**Kick-off: metal wafer cassette with handles, for baking 200 mm wafers**

Customers bake wafers at up to 350 °C, in air or nitrogen at atmospheric pressure. Plastic cassettes soften there. They need a metal one that goes from oven to robot without reloading.

**Wafers.** 200 x 0.725 mm, 53 g each, at least 10 per load. The robot's paddle needs 10 mm clear between neighbours. It knows only the 25 standard places: 6.35 mm apart, the first 25.4 mm from the stage plane, pocket floors 201 to 203.5 mm apart. Only the rim and the outer 6 mm of the faces may be touched.

**Stage.** The cassette stands on end, wafers level within 0.2°. Flat pads lie 82 to 92 mm either side of the middle. Locating blocks rise 6 mm from the pads' plane and take a 6 mm crosswise bar, its centre 109.5 mm from the feet and its crest 3.5 mm behind that plane. Nothing may pass the plane.

**Oven.** Mouth up, stage end first, on rods 30 mm apart that run left to right. Room: 310 wide, 260 deep, 245 high. Gas rises from below and must reach every wafer.

**Handling.** At most 3.5 kg empty. One person carries it mouth up with two hands, and lifts it off the stage with one. Each handle takes 100 N in its lifting direction, cold, and gives gloved fingers 28 mm depth and 90 mm length. Tipped mouth down, no wafer may leave its pocket. Whatever holds the wafers stays attached and frees with one finger, at 20 N or less wherever it is pushed.

**Cleanliness.** No plastic, grease, paint or adhesive. Washed in deionised water with neutral detergent.

**Business.** 300 a year, at a factory cost of 900 euros or less. We are a milling shop with some sheet and wire work. There is no money for dies or moulds, and one fitter assembles.

# The design

## What the bake and the robot ask for

There are four load cases: standing hot on the feet, standing on end, hanging cold from one handle at 100 N, and tipped mouth down. Heat-treated aluminium anneals at 350 °C, so I allow it only about 100 MPa once it is cold again, and far less in the oven. From 20 to 350 °C aluminium grows about 0.8% and silicon 0.1%, so pockets only get looser.

Sizes below run from the middle plane, the stage plane and the feet.

## Decisions

1. **Thirteen pockets, at every second standard place.** All 25 places leave 6.35 - 0.725 = 5.6 mm between wafers, too little for the paddle. Every third place holds only nine. Every second gives a 12.7 mm pitch and 12.0 mm clear.

2. **Aluminium 7075-T6, hard anodised 50 µm.** The aluminium pieces come to about 2.7 kg. The same sections in stainless would be about 7.6 kg, over the limit. 7075 cuts cleanly, which helps in 26 narrow slots. Its temper goes in the first bakes, hence the 100 MPa.

3. **A screwed frame of four plates and two rails.** A one-piece body would start as a 220 x 200.5 x 219 mm block, 27 kg of metal for under 3 kg of product. The cost target rules that out. Two side panels, a front plate and a rear plate each come from plate of their own thickness.

4. **Panels that curve inward to carry the seats.** Separate seat bars would add pieces and put their fitting errors into the wafer's position. Instead each panel is upright above and curves in below, so pockets and seats are cut together. The wafer's rim rests on two convex seats of 10 mm radius, and its lowest point is 10 mm above the shelf.

5. **Flat lands inside a flared slot.** The slot is 1.8 mm wide over lands 5.2 mm deep, then flares at 30° a side to 6.8 mm. On the stage a wafer lies on the front lands, from 12 mm on the foot side of its centre to 27 mm on the mouth side, so it cannot tip. The seats are offset 0.5 mm towards the stage to line up with it. At the top a lead-in widens the floors from 203 to 210 mm apart; an outer lip leaves 5 mm of metal behind it, where the bare wall would leave 1 mm.

6. **One datum for all pockets.** The front plate carries the stage face and the bar. Each panel has a step that bears on the plate's back, cut from the same zero as its pockets. The panel's tongue ends 0.2 mm short of the stage plane, so that only the plate reaches that plane. The plate is 9 mm thick: M4 threads centred 5 mm behind the face then keep 2 mm of wall at the back.

7. **Full-length foot rails.** Four small feet could drop between rods 30 mm apart. Two 6 x 25 mm rails bridge them.

8. **Two wire bails hold the wafers.** One bail reaching the middle of the mouth would need an arm of about 101 mm, and would park its wire near a side handle's finger space. Two bails with 39 mm arms park 28 mm above the handles, in grooves, 1 mm proud of the wall.
   - Each swings 309° over the top and stops on the floor of a gate in the rear plate, 1.6 mm off the wafers' rims.
   - The shut arm stands 44° from upright. A rising wafer pushes at 47°, which presses the bail onto its stop. Beyond about 46° it would push the bail open.
   - The bail is its own latch. Its run is bent with 5° of bow and pulled straight when fitted, so the front arm is pressed into V notches 1.2 mm deep. Grip: 0.087 rad x 376,000 N·mm² / (39 x 200 mm²) = about 4 N.
   - The wire is 2.5 mm 17-4PH stainless, aged at a heat above the bake's.

9. **Three handles of one pattern.** Two on the sides serve for carrying. On the stage their grips stand vertical and the rear plate is on top, so the third goes there. One laser-cut, bent 304 strip, 3 x 17 mm, serves all three places: one program and one set-up for 900 a year.

10. **Vents through the ribs.** Mouth and bottom are open. Three rows of 3 mm slots pass gas through the ribs beside the pockets and lighten them. One slot in each panel is split to leave metal for a handle screw.

## Making

- **Panels:** milled from 45 mm plate, with step and pockets in one set-up. A 60° cutter makes the flares, an end mill the lands, ball mills the curves. This asks for no undercuts and for vents straight through.
- **Front plate:** milled, with stage face, bar and recesses in one set-up; edges drilled and tapped. Recess corners are 3 mm radius.
- **Rear plate:** milled from plate, 4 mm thick.
- **Rails:** sawn from flat bar, ends milled, drilled and tapped.
- **Handles:** laser cut, four bends at 3 mm inside radius, holes drilled afterwards because they lie near the bends.
- **Bails:** bent annealed on the wire bender, aged, electropolished. Annealed 17-4PH is still hard, so the tight corners need a bending trial first.
- **Bought:** 26 countersunk stainless screws to ISO 10642: 16 M4 x 12, 2 M4 x 8, 4 M2.5 x 16 and 4 M2.5 x 10.
- Threads are masked during anodising.

## Assembly, for one fitter

1. Wash the pieces and check the slots for burrs.
2. Seat both panels' steps on the front plate and screw them on.
3. Screw the rails to the front plate.
4. Fit the rear plate, square the frame with gauge discs on a surface plate, tighten crosswise.
5. Screw on the handles.
6. Bake the empty frame at 350 °C for two hours, let it cool and tighten all 26 screws; do this twice. Then punch-stake the heads of the six handle screws.
7. Hook in each bail's rear pin, spread the bail about 10 mm and let the front pin into its hole.
8. Try a wafer in every pocket, clean and bag.

## Check against the brief

- **10 wafers or more:** met, 13.
- **10 mm clear:** met, 12.0 mm; 10.9 mm if one wafer is lifted through its slot's play.
- **Standard places and floors:** met when cold, 25.4 to 177.8 mm, floors 203 mm apart; at 350 °C the floors stand about 204.6 mm apart, so the robot must wait until the cassette has cooled; whether the customers can allow that wait is still to be asked. A gauge for all 25 places will not enter, as ribs fill the others.
- **Touch within 6 mm:** met, 5.2 mm with the wafer hard against one floor.
- **Level within 0.2°:** met by the sizes, 0.04° with a wafer pushed home. Made cassettes are still to be measured.
- **Stage fit, nothing past the plane:** met. The pad faces span 81.4 to 92.2 mm; the 6 mm bar is centred at 109.5 mm, its crest 3.5 mm behind the plane. Tongues and rail screw heads lie 0.2 mm behind it; a swinging bail stays 1.5 mm behind.
- **Oven room:** met, 280 x 234.5 x 219 mm in 310 x 260 x 245 mm with bails parked or shut. A swinging bail reaches 250 mm high, so it is worked outside the oven.
- **350 °C:** to be tested. The coat may craze. Creep under the loaded 3.7 kg is to be measured at the pocket floors. Screws in annealed aluminium relax and need retightening after the first bakes, as no thread locker is allowed. Six of them carry the handles, and one that works out can drop the load: so assembly includes two bakes of our own, a retightening after each and a punch stake on those six heads, which adds oven time to the cost. Long service above about 300 °C slowly embrittles 17-4PH; a tired bail springs out for replacement.
- **Gas to every wafer:** provided for by the open ends and vents; heating time to be tested.
- **3.5 kg:** met, about 3.0 kg.
- **100 N per handle:** met on paper. Pulled straight out, mid-grip sees 50 N x 84 mm / 25.5 mm³ = 165 MPa, against about 205 MPa yield. Lifted along the wall, a side handle sees 50 N x 84 mm / 144.5 mm³ = 29 MPa there and about 36 MPa of twist at its feet. Proof load to be done.
- **Finger room:** met, 31 mm deep and 105 mm long, against 28 and 90 mm.
- **Mouth down:** met by geometry. A wafer rises 2.3 mm before it meets both wires. To be tested.
- **20 N release:** not shown at the rear corner. That corner alone is the hardest place to push: 8° of bow would take about 25 N there. The run's 5° brings that to 25 N x 5/8 = about 16 N, and the front corner and mid-run to 5 to 9 N dry, each plus the climb out of the notch. That spreads the bail 1.0 mm more, on about 3.8 mm already there, and adds about a quarter: some 20 N at the rear corner, with nothing in hand. A shallower notch or less bow must be worked out before release. The 5° bow leaves only about 4 N of grip to keep a parked bail in place, and less bow would leave less. To be tested on a trial bail, along its whole length. The bail stays attached, its front pin 9 mm deep in the panel.
- **Cleanliness:** met, only metal and anodic coat. Neutral detergent suits both; whether the bare blind threads rinse and dry clean is to be tested, and if not they need drain holes.
- **900 euros:** not costed; milling, anodising and the two bakes must be priced before release. The plate frame, the common handle and the absence of dies serve it.

design.py (build123d, millimetres) builds the pieces and their assembly, and ends with product, the parts list, where each made piece names the folder of its shop programs. Its other words: bodies: what moves as one, the first standing still; joints: a tree, each at 0 in the pose drawn; holds_by: the pair that keeps a setting, or hand, or load; flexible: thin and springy; stops: copies that meet at the end of a range; order: each copy with the way it comes from, and how far; show: about six seconds of the product at work; comes_out: pulls right out; prop: only held or worked on; bends: pressed aside as the other moves; carries: the load of its use; yearly: how many are made in a year; spec: the ratings, loads, sizes and flows of such a product.

FILE: design.py
"""High-temperature cassette for thirteen 200 mm wafers, with three handles and two wire retainers.

Panels and end plates are dimensioned from the cassette's datums: middle plane, H-bar face and feet.
"""
from math import cos, radians, sin, sqrt, tan

from build123d import *

WIDTH, LENGTH, HEIGHT = 220, 200.5, 219
CORNER_R = 3                                # milled inside corners
CHAMFER = 0.4

# Side panels: upright above, curving inward below about one centre
INNER_X, OUTER_X = 92, 106
CURVE_X, CURVE_Z = 21, 100
TOE_X, TOE_Z = 70, 32
LIP_H, NOSE_R = 5, 5
SETBACK = 4                                 # keeps the bail's front arm behind the H-bar face
TONGUE_X, TONGUE_W, TONGUE_TOP, REBATE_TOP = 97.5, 10, 188, 189
TONGUE_Y = 0.2                              # the tongue ends short of the H-bar face
HOUSING_X = 92.6                            # floor of the step whose shoulder bears on the H-bar plate's back
VENT_W = 3
VENT_ROWS = [(59.5, 90), (118, 158), (169, 209)]

# Pockets: every second place of wafer slots 200, floors 203 apart and 1.8 wide, the first 25.4 from the H-bar face
POCKETS, PITCH, FIRST_POCKET = 13, 2 * 6.35, 25.4
FLOOR_X, SLOT_W = 101.5, 1.8
MOUTH_W, FLARE_ANGLE = 6.8, 30
LAND_X = INNER_X + (MOUTH_W - SLOT_W) / 2 / tan(radians(FLARE_ANGLE))
LEAD_X, LEAD_W, LEAD_ANGLE = 105, 6, 30
GROOVE_X, GROOVE_Z = 36, 96                 # below the slot a wider groove curves in about this centre
FLOOR_R, FLANK_ANGLE = 1.5, 12
SEAT_ANGLE, SEAT_R = 55, 10                 # it ends in a convex seat
SEAT_Y = -0.5                               # in line with a wafer on the front lands, which so lies level
WAFER_D, WAFER_T, WAFER_NOTCH = 200, 0.725, 1   # SEMI M1
WAFER_POCKET = 11
RIM_LIFT = FLOOR_R - sqrt(FLOOR_R ** 2 - (WAFER_T / 2) ** 2)     # the rim bridges the round floor
SEAT_REACH = FLOOR_X - GROOVE_X + SEAT_R
SEAT_X, SEAT_Z = GROOVE_X + SEAT_REACH * cos(radians(SEAT_ANGLE)), GROOVE_Z - SEAT_REACH * sin(radians(SEAT_ANGLE))
WAFER_Z = SEAT_Z + sqrt((WAFER_D / 2 + RIM_LIFT + SEAT_R) ** 2 - SEAT_X ** 2)
WAFER_AT = (0, FIRST_POCKET + (WAFER_POCKET - 1) * PITCH + SEAT_Y, WAFER_Z)
FIRST_VENT = FIRST_POCKET + PITCH / 2
STACK_MIDDLE = FIRST_POCKET + PITCH * (POCKETS - 1) / 2

FRONT_T = 9
FRONT_TOP, SLOPE_ANGLE, SHOULDER_X = 180, 60, 58
LEG_IN, LEG_OUT = 56.5, 64
WEB_T, WEB_BOTTOM, WEB_TOP, ARCH_R = 2.5, 86, 139, 5
BAR_R, BAR_L, BAR_Z = 3, 102, 109.5
RECESS_IN, RECESS_BORDER, RECESS_KNEE = 63, 11, 130
WEB_Y = FRONT_T - WEB_T

# Rear plate
REAR_T, REAR_TOP = 4, 195
REAR_BOTTOM = 30                            # arch between its legs
GATE_X, GATE_R, EAR_R = 71, 10, 5           # the closed bails lie on the floors of the gates
PANEL_END = LENGTH - REAR_T

# Foot rails
RAIL_T, RAIL_H, RAIL_R = 6, 25, 0.5
RAIL_X, RAIL_L = (LEG_IN + LEG_OUT) / 2, PANEL_END - FRONT_T

# Handles
HANDLE_T, HANDLE_W, HANDLE_H, HANDLE_R, HANDLE_ANGLE = 3, 17, 34, 3, 60
GRIP_L, HANDLE_SPAN = 112, 168
SIDE_HANDLE_Y, SIDE_HANDLE_Z, REAR_HANDLE_Z = (TONGUE_W + PANEL_END) / 2, 133, 120

# Bails: their own spring presses the front arm into one of two V notches, and the rear pin's end onto a flat floor
WIRE_D, WIRE_R, ARM_L = 2.5, 2.5, 39
PIN_L = 7                                   # turned-in ends
BAIL_BOW = 5                                # degrees of bow in the free run: fitted, it is straight and grips with 4 N
PIVOT_X, PIVOT_Z, PIVOT_D = 101, 210, 2.9
PIVOT_DEPTH, ROOM_D, ROOM_DEPTH = 11, 5, 5  # counterbores clear the bend and leave short lands in which the pins can tilt
PARK_ANGLE = 7
SHUT_ANGLE = 44
SWING = 360 - SHUT_ANGLE - PARK_ANGLE
SHUT_X, SHUT_Z = PIVOT_X - ARM_L * sin(radians(SHUT_ANGLE)), PIVOT_Z - ARM_L * cos(radians(SHUT_ANGLE))
GATE_Z = SHUT_Z + sqrt((GATE_R - WIRE_D / 2) ** 2 - (SHUT_X - GATE_X) ** 2)
NOTCH_DEPTH, NOTCH_L, RAMP_ANGLE = 1.2, 22, 30
RELIEF_X, RELIEF_Y, RELIEF_TOP = 103.5, 7, 194
CHANNEL_R = 3
CHANNEL_Z = round(PIVOT_Z - ARM_L * cos(radians(PARK_ANGLE)))
FRONT_ARM_Y = SETBACK + NOTCH_DEPTH - WIRE_D / 2 / cos(radians(RAMP_ANGLE))     # on both ramps
REAR_ARM_Y = LENGTH + 3.5                   # stands off the plate, for a finger
THRUST_Y = REAR_ARM_Y - WIRE_R - PIN_L

# Countersunk screws, ISO 10642 in stainless A2; the rear handle's go right through the plate, their tips 1 proud inside
M4, M2_5 = 4, 2.5
CLEARANCE, SINK, SOCKET = {M4: 4.5, M2_5: 2.9}, {M4: 9, M2_5: 5.6}, {M4: 2.5, M2_5: 1.5}
HEAD_DROP = 0.2                             # keeps the rail screws' heads under the H-bar face
FRAME_SCREW_L, REAR_SCREW_L, RAIL_SCREW_L, REAR_RAIL_SCREW_L = 12, 8, 16, 10
EDGE_THREAD, PANEL_THREAD, RAIL_THREAD = 9, 11, 8.5
TONGUE_SCREWS = [(5, z) for z in (75, 125, 175)]
HANDLE_SCREWS = [(SIDE_HANDLE_Y + side * HANDLE_SPAN / 2, SIDE_HANDLE_Z) for side in (-1, 1)]
REAR_SCREWS = [(99, 163.5), (99, 104), (80, 49)]
RAIL_SCREWS = [(RAIL_X, z) for z in (5, 20)]


def curve_z(wall_x, x):
    """Height at x of the curve that continues an upright wall at wall_x."""
    return CURVE_Z - sqrt((wall_x - CURVE_X) ** 2 - (x - CURVE_X) ** 2)


def groove_half_width(x):
    flank = radians(FLANK_ANGLE)
    return FLOOR_R / cos(flank) + (FLOOR_X - FLOOR_R - x) * tan(flank)


def both_sides(points):
    return [(side * x, z) for side in (1, -1) for x, z in points]


def patch(u0, v0, u1, v1, mode=Mode.ADD):
    """A rectangle by two corners, in the open sketch."""
    with Locations((u0, v0)):
        Rectangle(u1 - u0, v1 - v0, align=Align.MIN, mode=mode)


def corners(sketch, *points):
    return [sketch.vertices().sort_by_distance((*point, 0))[0] for point in points]


def inside_wall(wall_x, from_x, top):
    """The area between from_x and a wall with its curve."""
    foot = (from_x, curve_z(wall_x, from_x))
    with BuildSketch() as area:
        with BuildLine():
            RadiusArc(foot, (wall_x, CURVE_Z), CURVE_X - wall_x)
            Polyline((wall_x, CURVE_Z), (wall_x, top), (from_x, top), foot)
        make_face()
    return area.sketch


def vent_spans(rib):
    """Bottom and top of each vent in one rib."""
    lower, (low, high), upper = VENT_ROWS
    if rib < POCKETS - 1:
        return VENT_ROWS
    # The last rib keeps a bridge for the handle's screw
    return [lower, (low, SIDE_HANDLE_Z - M4), (SIDE_HANDLE_Z + M4, high), upper]


def wafer_groove():
    """The room of one pocket: a lead-in, an upright slot with a flared mouth, and a curved groove that ends in the seat."""
    flank, mouth = radians(FLANK_ANGLE), INNER_X - 2
    root_x, root_y = FLOOR_X - FLOOR_R * (1 - sin(flank)), FLOOR_R * cos(flank)
    curve_axis = Axis((GROOVE_X, 0, GROOVE_Z), (0, 1, 0))
    with BuildPart() as groove:
        with BuildSketch(Plane((0, SEAT_Y, GROOVE_Z))) as section:
            with BuildLine():
                ThreePointArc((root_x, -root_y), (FLOOR_X, 0), (root_x, root_y))
                Polyline((root_x, root_y), (mouth, groove_half_width(mouth)),
                         (mouth, -groove_half_width(mouth)), (root_x, -root_y))
            make_face()
        revolve(section.sketch, curve_axis, SEAT_ANGLE)
        revolve(section.sketch.rotate(curve_axis, SEAT_ANGLE), Axis((SEAT_X, 0, SEAT_Z), (0, -1, 0)), SEAT_ANGLE)
        revolve(section.sketch.face().split(Plane.XZ.offset(-SEAT_Y)), Axis((0, SEAT_Y, GROOVE_Z), (-1, 0, 0)), 180)
        with BuildSketch(Plane.YZ.offset(LAND_X)) as slot:
            SlotCenterPoint((0, HEIGHT), (0, GROOVE_Z), SLOT_W)
        extrude(slot.sketch, FLOOR_X - LAND_X)
        extrude(slot.sketch, mouth - LAND_X, taper=-FLARE_ANGLE)
        with BuildSketch(Location((LEAD_X, 0, HEIGHT), (0, LEAD_ANGLE, 0))) as lead:
            SlotOverall(3 * LEAD_W, LEAD_W, align=(Align.MAX, Align.CENTER))
        extrude(lead.sketch, (LEAD_X - mouth) / sin(radians(LEAD_ANGLE)), both=True)
    return groove.part


def bail_notch():
    """The room of one V notch, running down from the pivot."""
    half = NOTCH_DEPTH / tan(radians(RAMP_ANGLE))
    with BuildPart() as notch:
        with BuildSketch():
            Polygon((-half, 0), (half, 0), (0, NOTCH_DEPTH), align=None)
        extrude(amount=-NOTCH_L)
    return notch.part


def make_right_panel():
    with BuildPart() as panel:
        with BuildSketch(Plane.XZ.offset(-PANEL_END)) as section:
            add(inside_wall(OUTER_X, TOE_X, HEIGHT))
            add(inside_wall(INNER_X, TOE_X, HEIGHT), mode=Mode.SUBTRACT)
            patch(OUTER_X, HEIGHT - LIP_H, WIDTH / 2, HEIGHT)
            patch(0, 0, OUTER_X, TOE_Z, Mode.SUBTRACT)
            fillet(corners(section, (INNER_X, HEIGHT)), NOSE_R)
        extrude(amount=PANEL_END - TONGUE_Y)

        # Front end: a tongue, with a step for the edge of the H-bar plate
        with BuildSketch(Plane.YZ):
            patch(0, TONGUE_TOP, SETBACK, HEIGHT)
        extrude(amount=WIDTH, mode=Mode.SUBTRACT)
        Box(INNER_X, TONGUE_W, FRONT_TOP, align=Align.MIN, mode=Mode.SUBTRACT)
        with BuildSketch(Plane.YZ) as housing:
            patch(0, 0, FRONT_T, FRONT_TOP + CORNER_R)
            fillet(corners(housing, (FRONT_T, FRONT_TOP + CORNER_R)), CORNER_R)
        extrude(amount=HOUSING_X, mode=Mode.SUBTRACT)
        for x, y, top in ((TONGUE_X, TONGUE_W, REBATE_TOP), (RELIEF_X, RELIEF_Y, RELIEF_TOP)):
            with BuildSketch(Plane.YZ.offset(x)) as rebate:
                patch(0, 0, y, top)
                fillet(corners(rebate, (y, top)), CORNER_R)
            extrude(amount=OUTER_X - x, mode=Mode.SUBTRACT)

        with Locations([(0, FIRST_POCKET + k * PITCH) for k in range(POCKETS)]):
            add(wafer_groove(), mode=Mode.SUBTRACT)

        # Vents through the ribs
        with BuildSketch(Plane.YZ):
            for k in range(POCKETS):
                for low, high in vent_spans(k):
                    with Locations((FIRST_VENT + k * PITCH, (low + high) / 2)):
                        SlotOverall(high - low, VENT_W, rotation=90)
        extrude(amount=WIDTH, mode=Mode.SUBTRACT)

        # Channel, notches and pivot of the bail
        with BuildSketch(Plane.XZ), Locations((OUTER_X, CHANNEL_Z)):
            Circle(CHANNEL_R)
        extrude(amount=-PANEL_END, mode=Mode.SUBTRACT)
        with Locations((PIVOT_X, SETBACK, PIVOT_Z)):
            for angle in (PARK_ANGLE, -SHUT_ANGLE):
                add(bail_notch(), rotation=(0, -angle, 0), mode=Mode.SUBTRACT)
            with Locations(Plane.XZ):
                CounterBoreHole(PIVOT_D / 2, ROOM_D / 2, ROOM_DEPTH, PIVOT_DEPTH)

        with Locations(Plane.YZ.offset(TONGUE_X)), Locations(TONGUE_SCREWS):
            CounterSinkHole(CLEARANCE[M4] / 2, SINK[M4] / 2, TONGUE_X - INNER_X, 90)
        with Locations(Plane.YZ.offset(OUTER_X)), Locations(HANDLE_SCREWS):
            Hole(M4 / 2, PANEL_THREAD)
        with Locations(Plane.XZ.offset(-PANEL_END)):
            with Locations(REAR_SCREWS):
                Hole(M4 / 2, PANEL_THREAD)
            with Locations((PIVOT_X, PIVOT_Z)):
                Hole(ROOM_D / 2, PANEL_END - THRUST_Y)
    return panel.part


def make_left_panel():
    with BuildPart() as panel:
        add(make_right_panel().mirror(Plane.YZ))
    return panel.part


def h_bar_outline():
    peak_x = SHOULDER_X + (FRONT_TOP - WEB_TOP) / tan(radians(SLOPE_ANGLE))
    with BuildSketch() as outline:
        add(inside_wall(OUTER_X, LEG_OUT, FRONT_TOP))
        patch(LEG_IN, 0, LEG_OUT, FRONT_TOP)
        patch(0, WEB_BOTTOM, LEG_IN, WEB_TOP)
        Polygon((0, 0), (HOUSING_X, 0), (HOUSING_X, FRONT_TOP), (peak_x, FRONT_TOP), (SHOULDER_X, WEB_TOP),
                (0, WEB_TOP), align=None, mode=Mode.INTERSECT)
        fillet(corners(outline, (LEG_IN, WEB_BOTTOM), (LEG_OUT, curve_z(OUTER_X, LEG_OUT)),
                       (SHOULDER_X, WEB_TOP)), ARCH_R)
        mirror(about=Plane.YZ)
    return outline.sketch


def h_bar_recesses():
    outer_x = INNER_X - RECESS_BORDER
    peak_z = RECESS_KNEE + (outer_x - RECESS_IN) * tan(radians(SLOPE_ANGLE))
    with BuildSketch() as recesses:
        add(inside_wall(OUTER_X - RECESS_BORDER, RECESS_IN, FRONT_TOP))
        Polygon((RECESS_IN, 0), (outer_x, 0), (outer_x, peak_z), (RECESS_IN, RECESS_KNEE),
                align=None, mode=Mode.INTERSECT)
        fillet(recesses.vertices(), CORNER_R)
        mirror(about=Plane.YZ)
    return recesses.sketch


def make_h_bar_plate():
    with BuildPart() as plate:
        with BuildSketch(Plane.XZ):
            add(h_bar_outline())
        extrude(amount=-FRONT_T)
        with BuildSketch(Plane.XZ):
            add(h_bar_recesses())
            patch(-LEG_IN, 0, LEG_IN, FRONT_TOP)
        extrude(amount=-WEB_Y, mode=Mode.SUBTRACT)
        chamfer(plate.edges().group_by(Axis.Y)[0], CHAMFER)
        with BuildSketch(Plane.YZ):
            with Locations((WEB_Y, BAR_Z)):
                Circle(BAR_R)
            patch(0, WEB_BOTTOM, WEB_Y, WEB_TOP, Mode.INTERSECT)
        extrude(amount=BAR_L / 2, both=True)
        with Locations(Plane.XZ), Locations(both_sides(RAIL_SCREWS)):
            CounterSinkHole(CLEARANCE[M2_5] / 2, SINK[M2_5] / 2 + HEAD_DROP, FRONT_T, 90)
        with Locations(Plane.YZ.offset(HOUSING_X), Plane.YZ.offset(-HOUSING_X)), Locations(TONGUE_SCREWS):
            Hole(M4 / 2, EDGE_THREAD)
    return plate.part


def rear_outline():
    with BuildSketch() as outline:
        add(inside_wall(OUTER_X, LEG_OUT, HEIGHT))
        patch(LEG_IN, 0, LEG_OUT, REAR_TOP)
        patch(0, REAR_BOTTOM, LEG_IN, REAR_TOP)
        patch(0, REAR_TOP, GATE_X + GATE_R, HEIGHT, Mode.SUBTRACT)
        SlotCenterPoint((GATE_X, HEIGHT), (GATE_X, GATE_Z), 2 * GATE_R, mode=Mode.SUBTRACT)
        with Locations((OUTER_X, CHANNEL_Z)):
            Circle(CHANNEL_R, mode=Mode.SUBTRACT)
        fillet(corners(outline, (GATE_X + GATE_R, HEIGHT)), EAR_R)
        fillet(corners(outline, (LEG_IN, REAR_BOTTOM), (LEG_OUT, curve_z(OUTER_X, LEG_OUT))), CORNER_R)
        mirror(about=Plane.YZ)
    return outline.sketch


def make_rear_plate():
    """Lies flat, its outer face up."""
    with BuildPart() as plate:
        extrude(rear_outline(), REAR_T, dir=(0, 0, 1))
        for size, places in ((M4, REAR_SCREWS), (M2_5, RAIL_SCREWS)):
            with Locations((0, 0, REAR_T)), Locations(both_sides(places)):
                CounterSinkHole(CLEARANCE[size] / 2, SINK[size] / 2, REAR_T, 90)
        with Locations(both_sides([(HANDLE_SPAN / 2, REAR_HANDLE_Z)])):
            Hole(M4 / 2)
        with Locations((0, 0, REAR_T)), Locations(both_sides([(PIVOT_X, PIVOT_Z)])):
            CounterSinkHole(PIVOT_D / 2, SINK[M2_5] / 2, REAR_T, 90)
    return plate.part


def make_foot_rail():
    with BuildPart() as rail:
        with BuildSketch(Plane.XZ):
            RectangleRounded(RAIL_T, RAIL_H, RAIL_R, align=(Align.CENTER, Align.MIN))
        extrude(amount=-RAIL_L)
        with Locations(Plane.XZ, Plane.XZ.offset(-RAIL_L)), Locations([(0, z) for _, z in RAIL_SCREWS]):
            Hole(M2_5 / 2, RAIL_THREAD)
    return rail.part


def handle_line():
    """Middle line of the strip, from tip to tip."""
    angle, low, high = radians(HANDLE_ANGLE), HANDLE_T / 2, HANDLE_H - HANDLE_T / 2
    knee = GRIP_L / 2 - low * tan(angle / 2)
    foot, tip = knee + (high - low) / tan(angle), (HANDLE_SPAN + HANDLE_W) / 2
    with BuildLine(Plane.XZ) as middle:
        FilletPolyline((-tip, low), (-foot, low), (-knee, high), (knee, high), (foot, low), (tip, low),
                       radius=HANDLE_R + low)
    return middle.wire()


def make_handle():
    middle = handle_line()
    with BuildPart() as handle:
        with BuildSketch(Plane(middle @ 0, x_dir=(0, 1, 0), z_dir=middle % 0)):
            Rectangle(HANDLE_W, HANDLE_T)
        sweep(path=middle)
        with BuildSketch():
            SlotCenterToCenter(HANDLE_SPAN, HANDLE_W)
        extrude(amount=HANDLE_H, mode=Mode.INTERSECT)
        with Locations((0, 0, HANDLE_T)), GridLocations(HANDLE_SPAN, 0, 2, 1):
            CounterSinkHole(CLEARANCE[M4] / 2, SINK[M4] / 2, HANDLE_T, 90)
    return handle.part


def make_bail():
    """Hangs straight down from its pivot axis, the y axis."""
    reach = WIRE_R + PIN_L
    with BuildPart() as bail:
        with BuildLine(Plane.YZ):
            FilletPolyline((FRONT_ARM_Y + reach, 0), (FRONT_ARM_Y, 0), (FRONT_ARM_Y, -ARM_L),
                           (REAR_ARM_Y, -ARM_L), (REAR_ARM_Y, 0), (REAR_ARM_Y - reach, 0), radius=WIRE_R)
        with BuildSketch(Plane.XZ.offset(-FRONT_ARM_Y - reach)):
            Circle(WIRE_D / 2)
        sweep()
        chamfer(bail.faces().filter_by(GeomType.PLANE).edges(), CHAMFER)
    return bail.part


def make_screw(size, length):
    head_r, shank_r = 1.12 * size, size / 2
    below = (Align.CENTER, Align.CENTER, Align.MAX)
    with BuildPart() as screw:
        Cylinder(shank_r, length, align=below)
        Cone(shank_r, head_r, head_r - shank_r, align=below)
        with BuildSketch():
            RegularPolygon(SOCKET[size] / 2, 6, major_radius=False)
        extrude(amount=-0.44 * size, mode=Mode.SUBTRACT)
    return screw.part


def make_wafer():
    with BuildPart() as wafer:
        with BuildSketch(Plane.XZ):
            Circle(WAFER_D / 2)
            with Locations((0, -WAFER_D / 2)):
                RegularPolygon(WAFER_NOTCH, 4, mode=Mode.SUBTRACT)
        extrude(amount=WAFER_T / 2, both=True)
    return wafer.part


if __name__ == "__main__":
    rail, handle, bail = make_foot_rail(), make_handle(), make_bail()
    frame_screw, rail_screw = make_screw(M4, FRAME_SCREW_L), make_screw(M2_5, RAIL_SCREW_L)
    rear_screw, rear_rail_screw = make_screw(M4, REAR_SCREW_L), make_screw(M2_5, REAR_RAIL_SCREW_L)
    sides, forward, rearward = (1, -1), (90, 0, 0), (-90, 0, 180)
    assembly = Compound(children=[
        Location() * make_h_bar_plate(),  # H-bar plate-1
        Location() * make_right_panel(),  # Right panel-1
        Location() * make_left_panel(),  # Left panel-1
        Location((0, PANEL_END, 0), rearward) * make_rear_plate(),  # Rear plate-1
        *[Location((s * RAIL_X, FRONT_T, 0)) * rail for s in sides],  # Foot rail
        *[Location((s * OUTER_X, SIDE_HANDLE_Y, SIDE_HANDLE_Z), (0, s * 90, 90)) * handle for s in sides],  # Handle
        Location((0, LENGTH, REAR_HANDLE_Z), rearward) * handle,  # Handle-3
        *[Location((s * PIVOT_X, 0, PIVOT_Z), (0, -s * PARK_ANGLE, 0)) * bail for s in sides],  # Bail
        *[Location((s * TONGUE_X, y, z), (0, s * 90, 0)) * frame_screw for s in sides for y, z in TONGUE_SCREWS],  # Frame screw
        *[Location((x, LENGTH, z), rearward) * frame_screw for x, z in both_sides(REAR_SCREWS)],  # Frame screw
        *[Location((s * (OUTER_X + HANDLE_T), y, z), (0, s * 90, 0)) * frame_screw for s in sides for y, z in HANDLE_SCREWS],  # Frame screw
        *[Location((x, HEAD_DROP, z), forward) * rail_screw for x, z in both_sides(RAIL_SCREWS)],  # Rail screw
        *[Location((x, LENGTH, z), rearward) * rear_rail_screw for x, z in both_sides(RAIL_SCREWS)],  # Rear rail screw
        *[Location((s * HANDLE_SPAN / 2, LENGTH + HANDLE_T, REAR_HANDLE_Z), rearward) * rear_screw for s in sides],  # Rear handle screw
        Location(WAFER_AT) * make_wafer(),  # Wafer-1
    ])


def put(name, first, last, way, travel=30):
    return {"put": [f"{name}-{n}" for n in range(first, last + 1)], "from": way, "travel": travel}


ALUMINIUM, STAINLESS = "aluminium 7075-T6", "stainless steel 304"
SPRING_WIRE = "stainless steel 17-4PH"
ANODISED = {"material": ALUMINIUM, "finish": "#6b6350 anodised aluminium"}     # hard anodised
RIGHT, LEFT, FRONT, REAR, UP = [1, 0, 0], [-1, 0, 0], [0, -1, 0], [0, 1, 0], [0, 0, 1]
BAILS = [("right bail", 1, "Bail-1", "Right panel-1"), ("left bail", -1, "Bail-2", "Left panel-1")]

product = {
    "name": "High-temperature metal cassette for 200 mm wafers",
    "yearly": 300,
    "pieces": {
        "H-bar plate": {"folder": "h_bar_plate", **ANODISED},
        "Right panel": {"folder": "right_panel", **ANODISED},
        "Left panel": {"folder": "left_panel", **ANODISED},
        "Rear plate": {"folder": "rear_plate", **ANODISED},
        "Foot rail": {"folder": "foot_rail", "material": ALUMINIUM, "finish": "#453f35 anodised aluminium"},
        "Handle": {"folder": "handle", "material": STAINLESS, "finish": "stainless steel"},
        "Bail": {"folder": "bail", "flexible": True, "material": SPRING_WIRE, "finish": "stainless steel"},
        "Frame screw": {"bought": f"ISO10642 M4x{FRAME_SCREW_L}", "finish": "stainless steel"},
        "Rail screw": {"bought": f"ISO10642 M2.5x{RAIL_SCREW_L}", "finish": "stainless steel"},
        "Rear rail screw": {"bought": f"ISO10642 M2.5x{REAR_RAIL_SCREW_L}", "finish": "stainless steel"},
        "Rear handle screw": {"bought": f"ISO10642 M4x{REAR_SCREW_L}", "finish": "stainless steel"},
        "Wafer": {"bought": "silicon wafer 200 x 0.725", "material": "silicon", "finish": "#34353a silicon",
                  "grams": 53, "prop": True},
    },
    "bodies": {"frame": [], "right bail": ["Bail-1"], "left bail": ["Bail-2"], "wafer": ["Wafer-1"]},
    "joints": [
        *[{"name": name, "type": "hinge", "on": "frame", "moves": name, "at": [s * PIVOT_X, SETBACK, PIVOT_Z],
           "axis": [0, -s, 0], "range": [0, SWING], "holds_by": [wire, panel]} for name, s, wire, panel in BAILS],
        {"name": "unload", "type": "slide", "on": "frame", "moves": "wafer", "at": WAFER_AT, "axis": UP,
         "range": [0, HEIGHT], "comes_out": True},
    ],
    "stops": [
        *[{"joint": name, "at": 0, "between": [wire, panel]} for name, _, wire, panel in BAILS],
        *[{"joint": name, "at": SWING, "between": [wire, "Rear plate-1"]} for name, _, wire, _ in BAILS],
        {"joint": "unload", "at": 0, "between": ["Wafer-1", "Right panel-1"]},  # it seats on both panels
    ],
    "bends": [[wire, panel] for _, _, wire, panel in BAILS],    # between its notches the front arm rides 1 further out
    "order": [
        {"put": ["H-bar plate-1"]},
        put("Right panel", 1, 1, RIGHT), put("Frame screw", 1, 3, RIGHT),
        put("Left panel", 1, 1, LEFT), put("Frame screw", 4, 6, LEFT),
        put("Foot rail", 1, 2, REAR, LENGTH), put("Rail screw", 1, 4, FRONT),
        put("Rear plate", 1, 1, REAR), put("Frame screw", 7, 12, REAR), put("Rear rail screw", 1, 4, REAR),
        put("Handle", 1, 1, RIGHT), put("Frame screw", 13, 14, RIGHT),
        put("Handle", 2, 2, LEFT), put("Frame screw", 15, 16, LEFT),
        put("Handle", 3, 3, REAR), put("Rear handle screw", 1, 2, REAR),
        put("Bail", 1, 1, RIGHT), put("Bail", 2, 2, LEFT),
        put("Wafer", 1, 1, UP, HEIGHT),
    ],
    "show": [
        {"move": {"unload": 150}, "seconds": 1.2},
        {"move": {"unload": 0}, "seconds": 1.2},
        {"move": {"right bail": SWING, "left bail": SWING}, "seconds": 2},
        {"move": {"right bail": 0, "left bail": 0}, "seconds": 2},
    ],
    "carries": [{"on": ["Right panel-1", "Left panel-1"], "newtons": 7}],   # thirteen wafers
    "spec": {
        "size": [2 * (OUTER_X + HANDLE_H), LENGTH + HANDLE_H, HEIGHT],
        "wafer": WAFER_D,
        "range_c": [20, 350],
        "grams": 3000,
        "mates": [["Right panel-1", "wafer slots 200", [0, STACK_MIDDLE, WAFER_Z], UP],     # its 13 odd places
                  ["Wafer-1", "wafer 200"],
                  ["H-bar plate-1", "H-bar end 200", [0, 0, BAR_Z], FRONT]],
        "loads": [{"on": "Handle-1", "newtons": 100, "way": UP}, {"on": "Handle-3", "newtons": 100, "way": REAR}],
    },
}
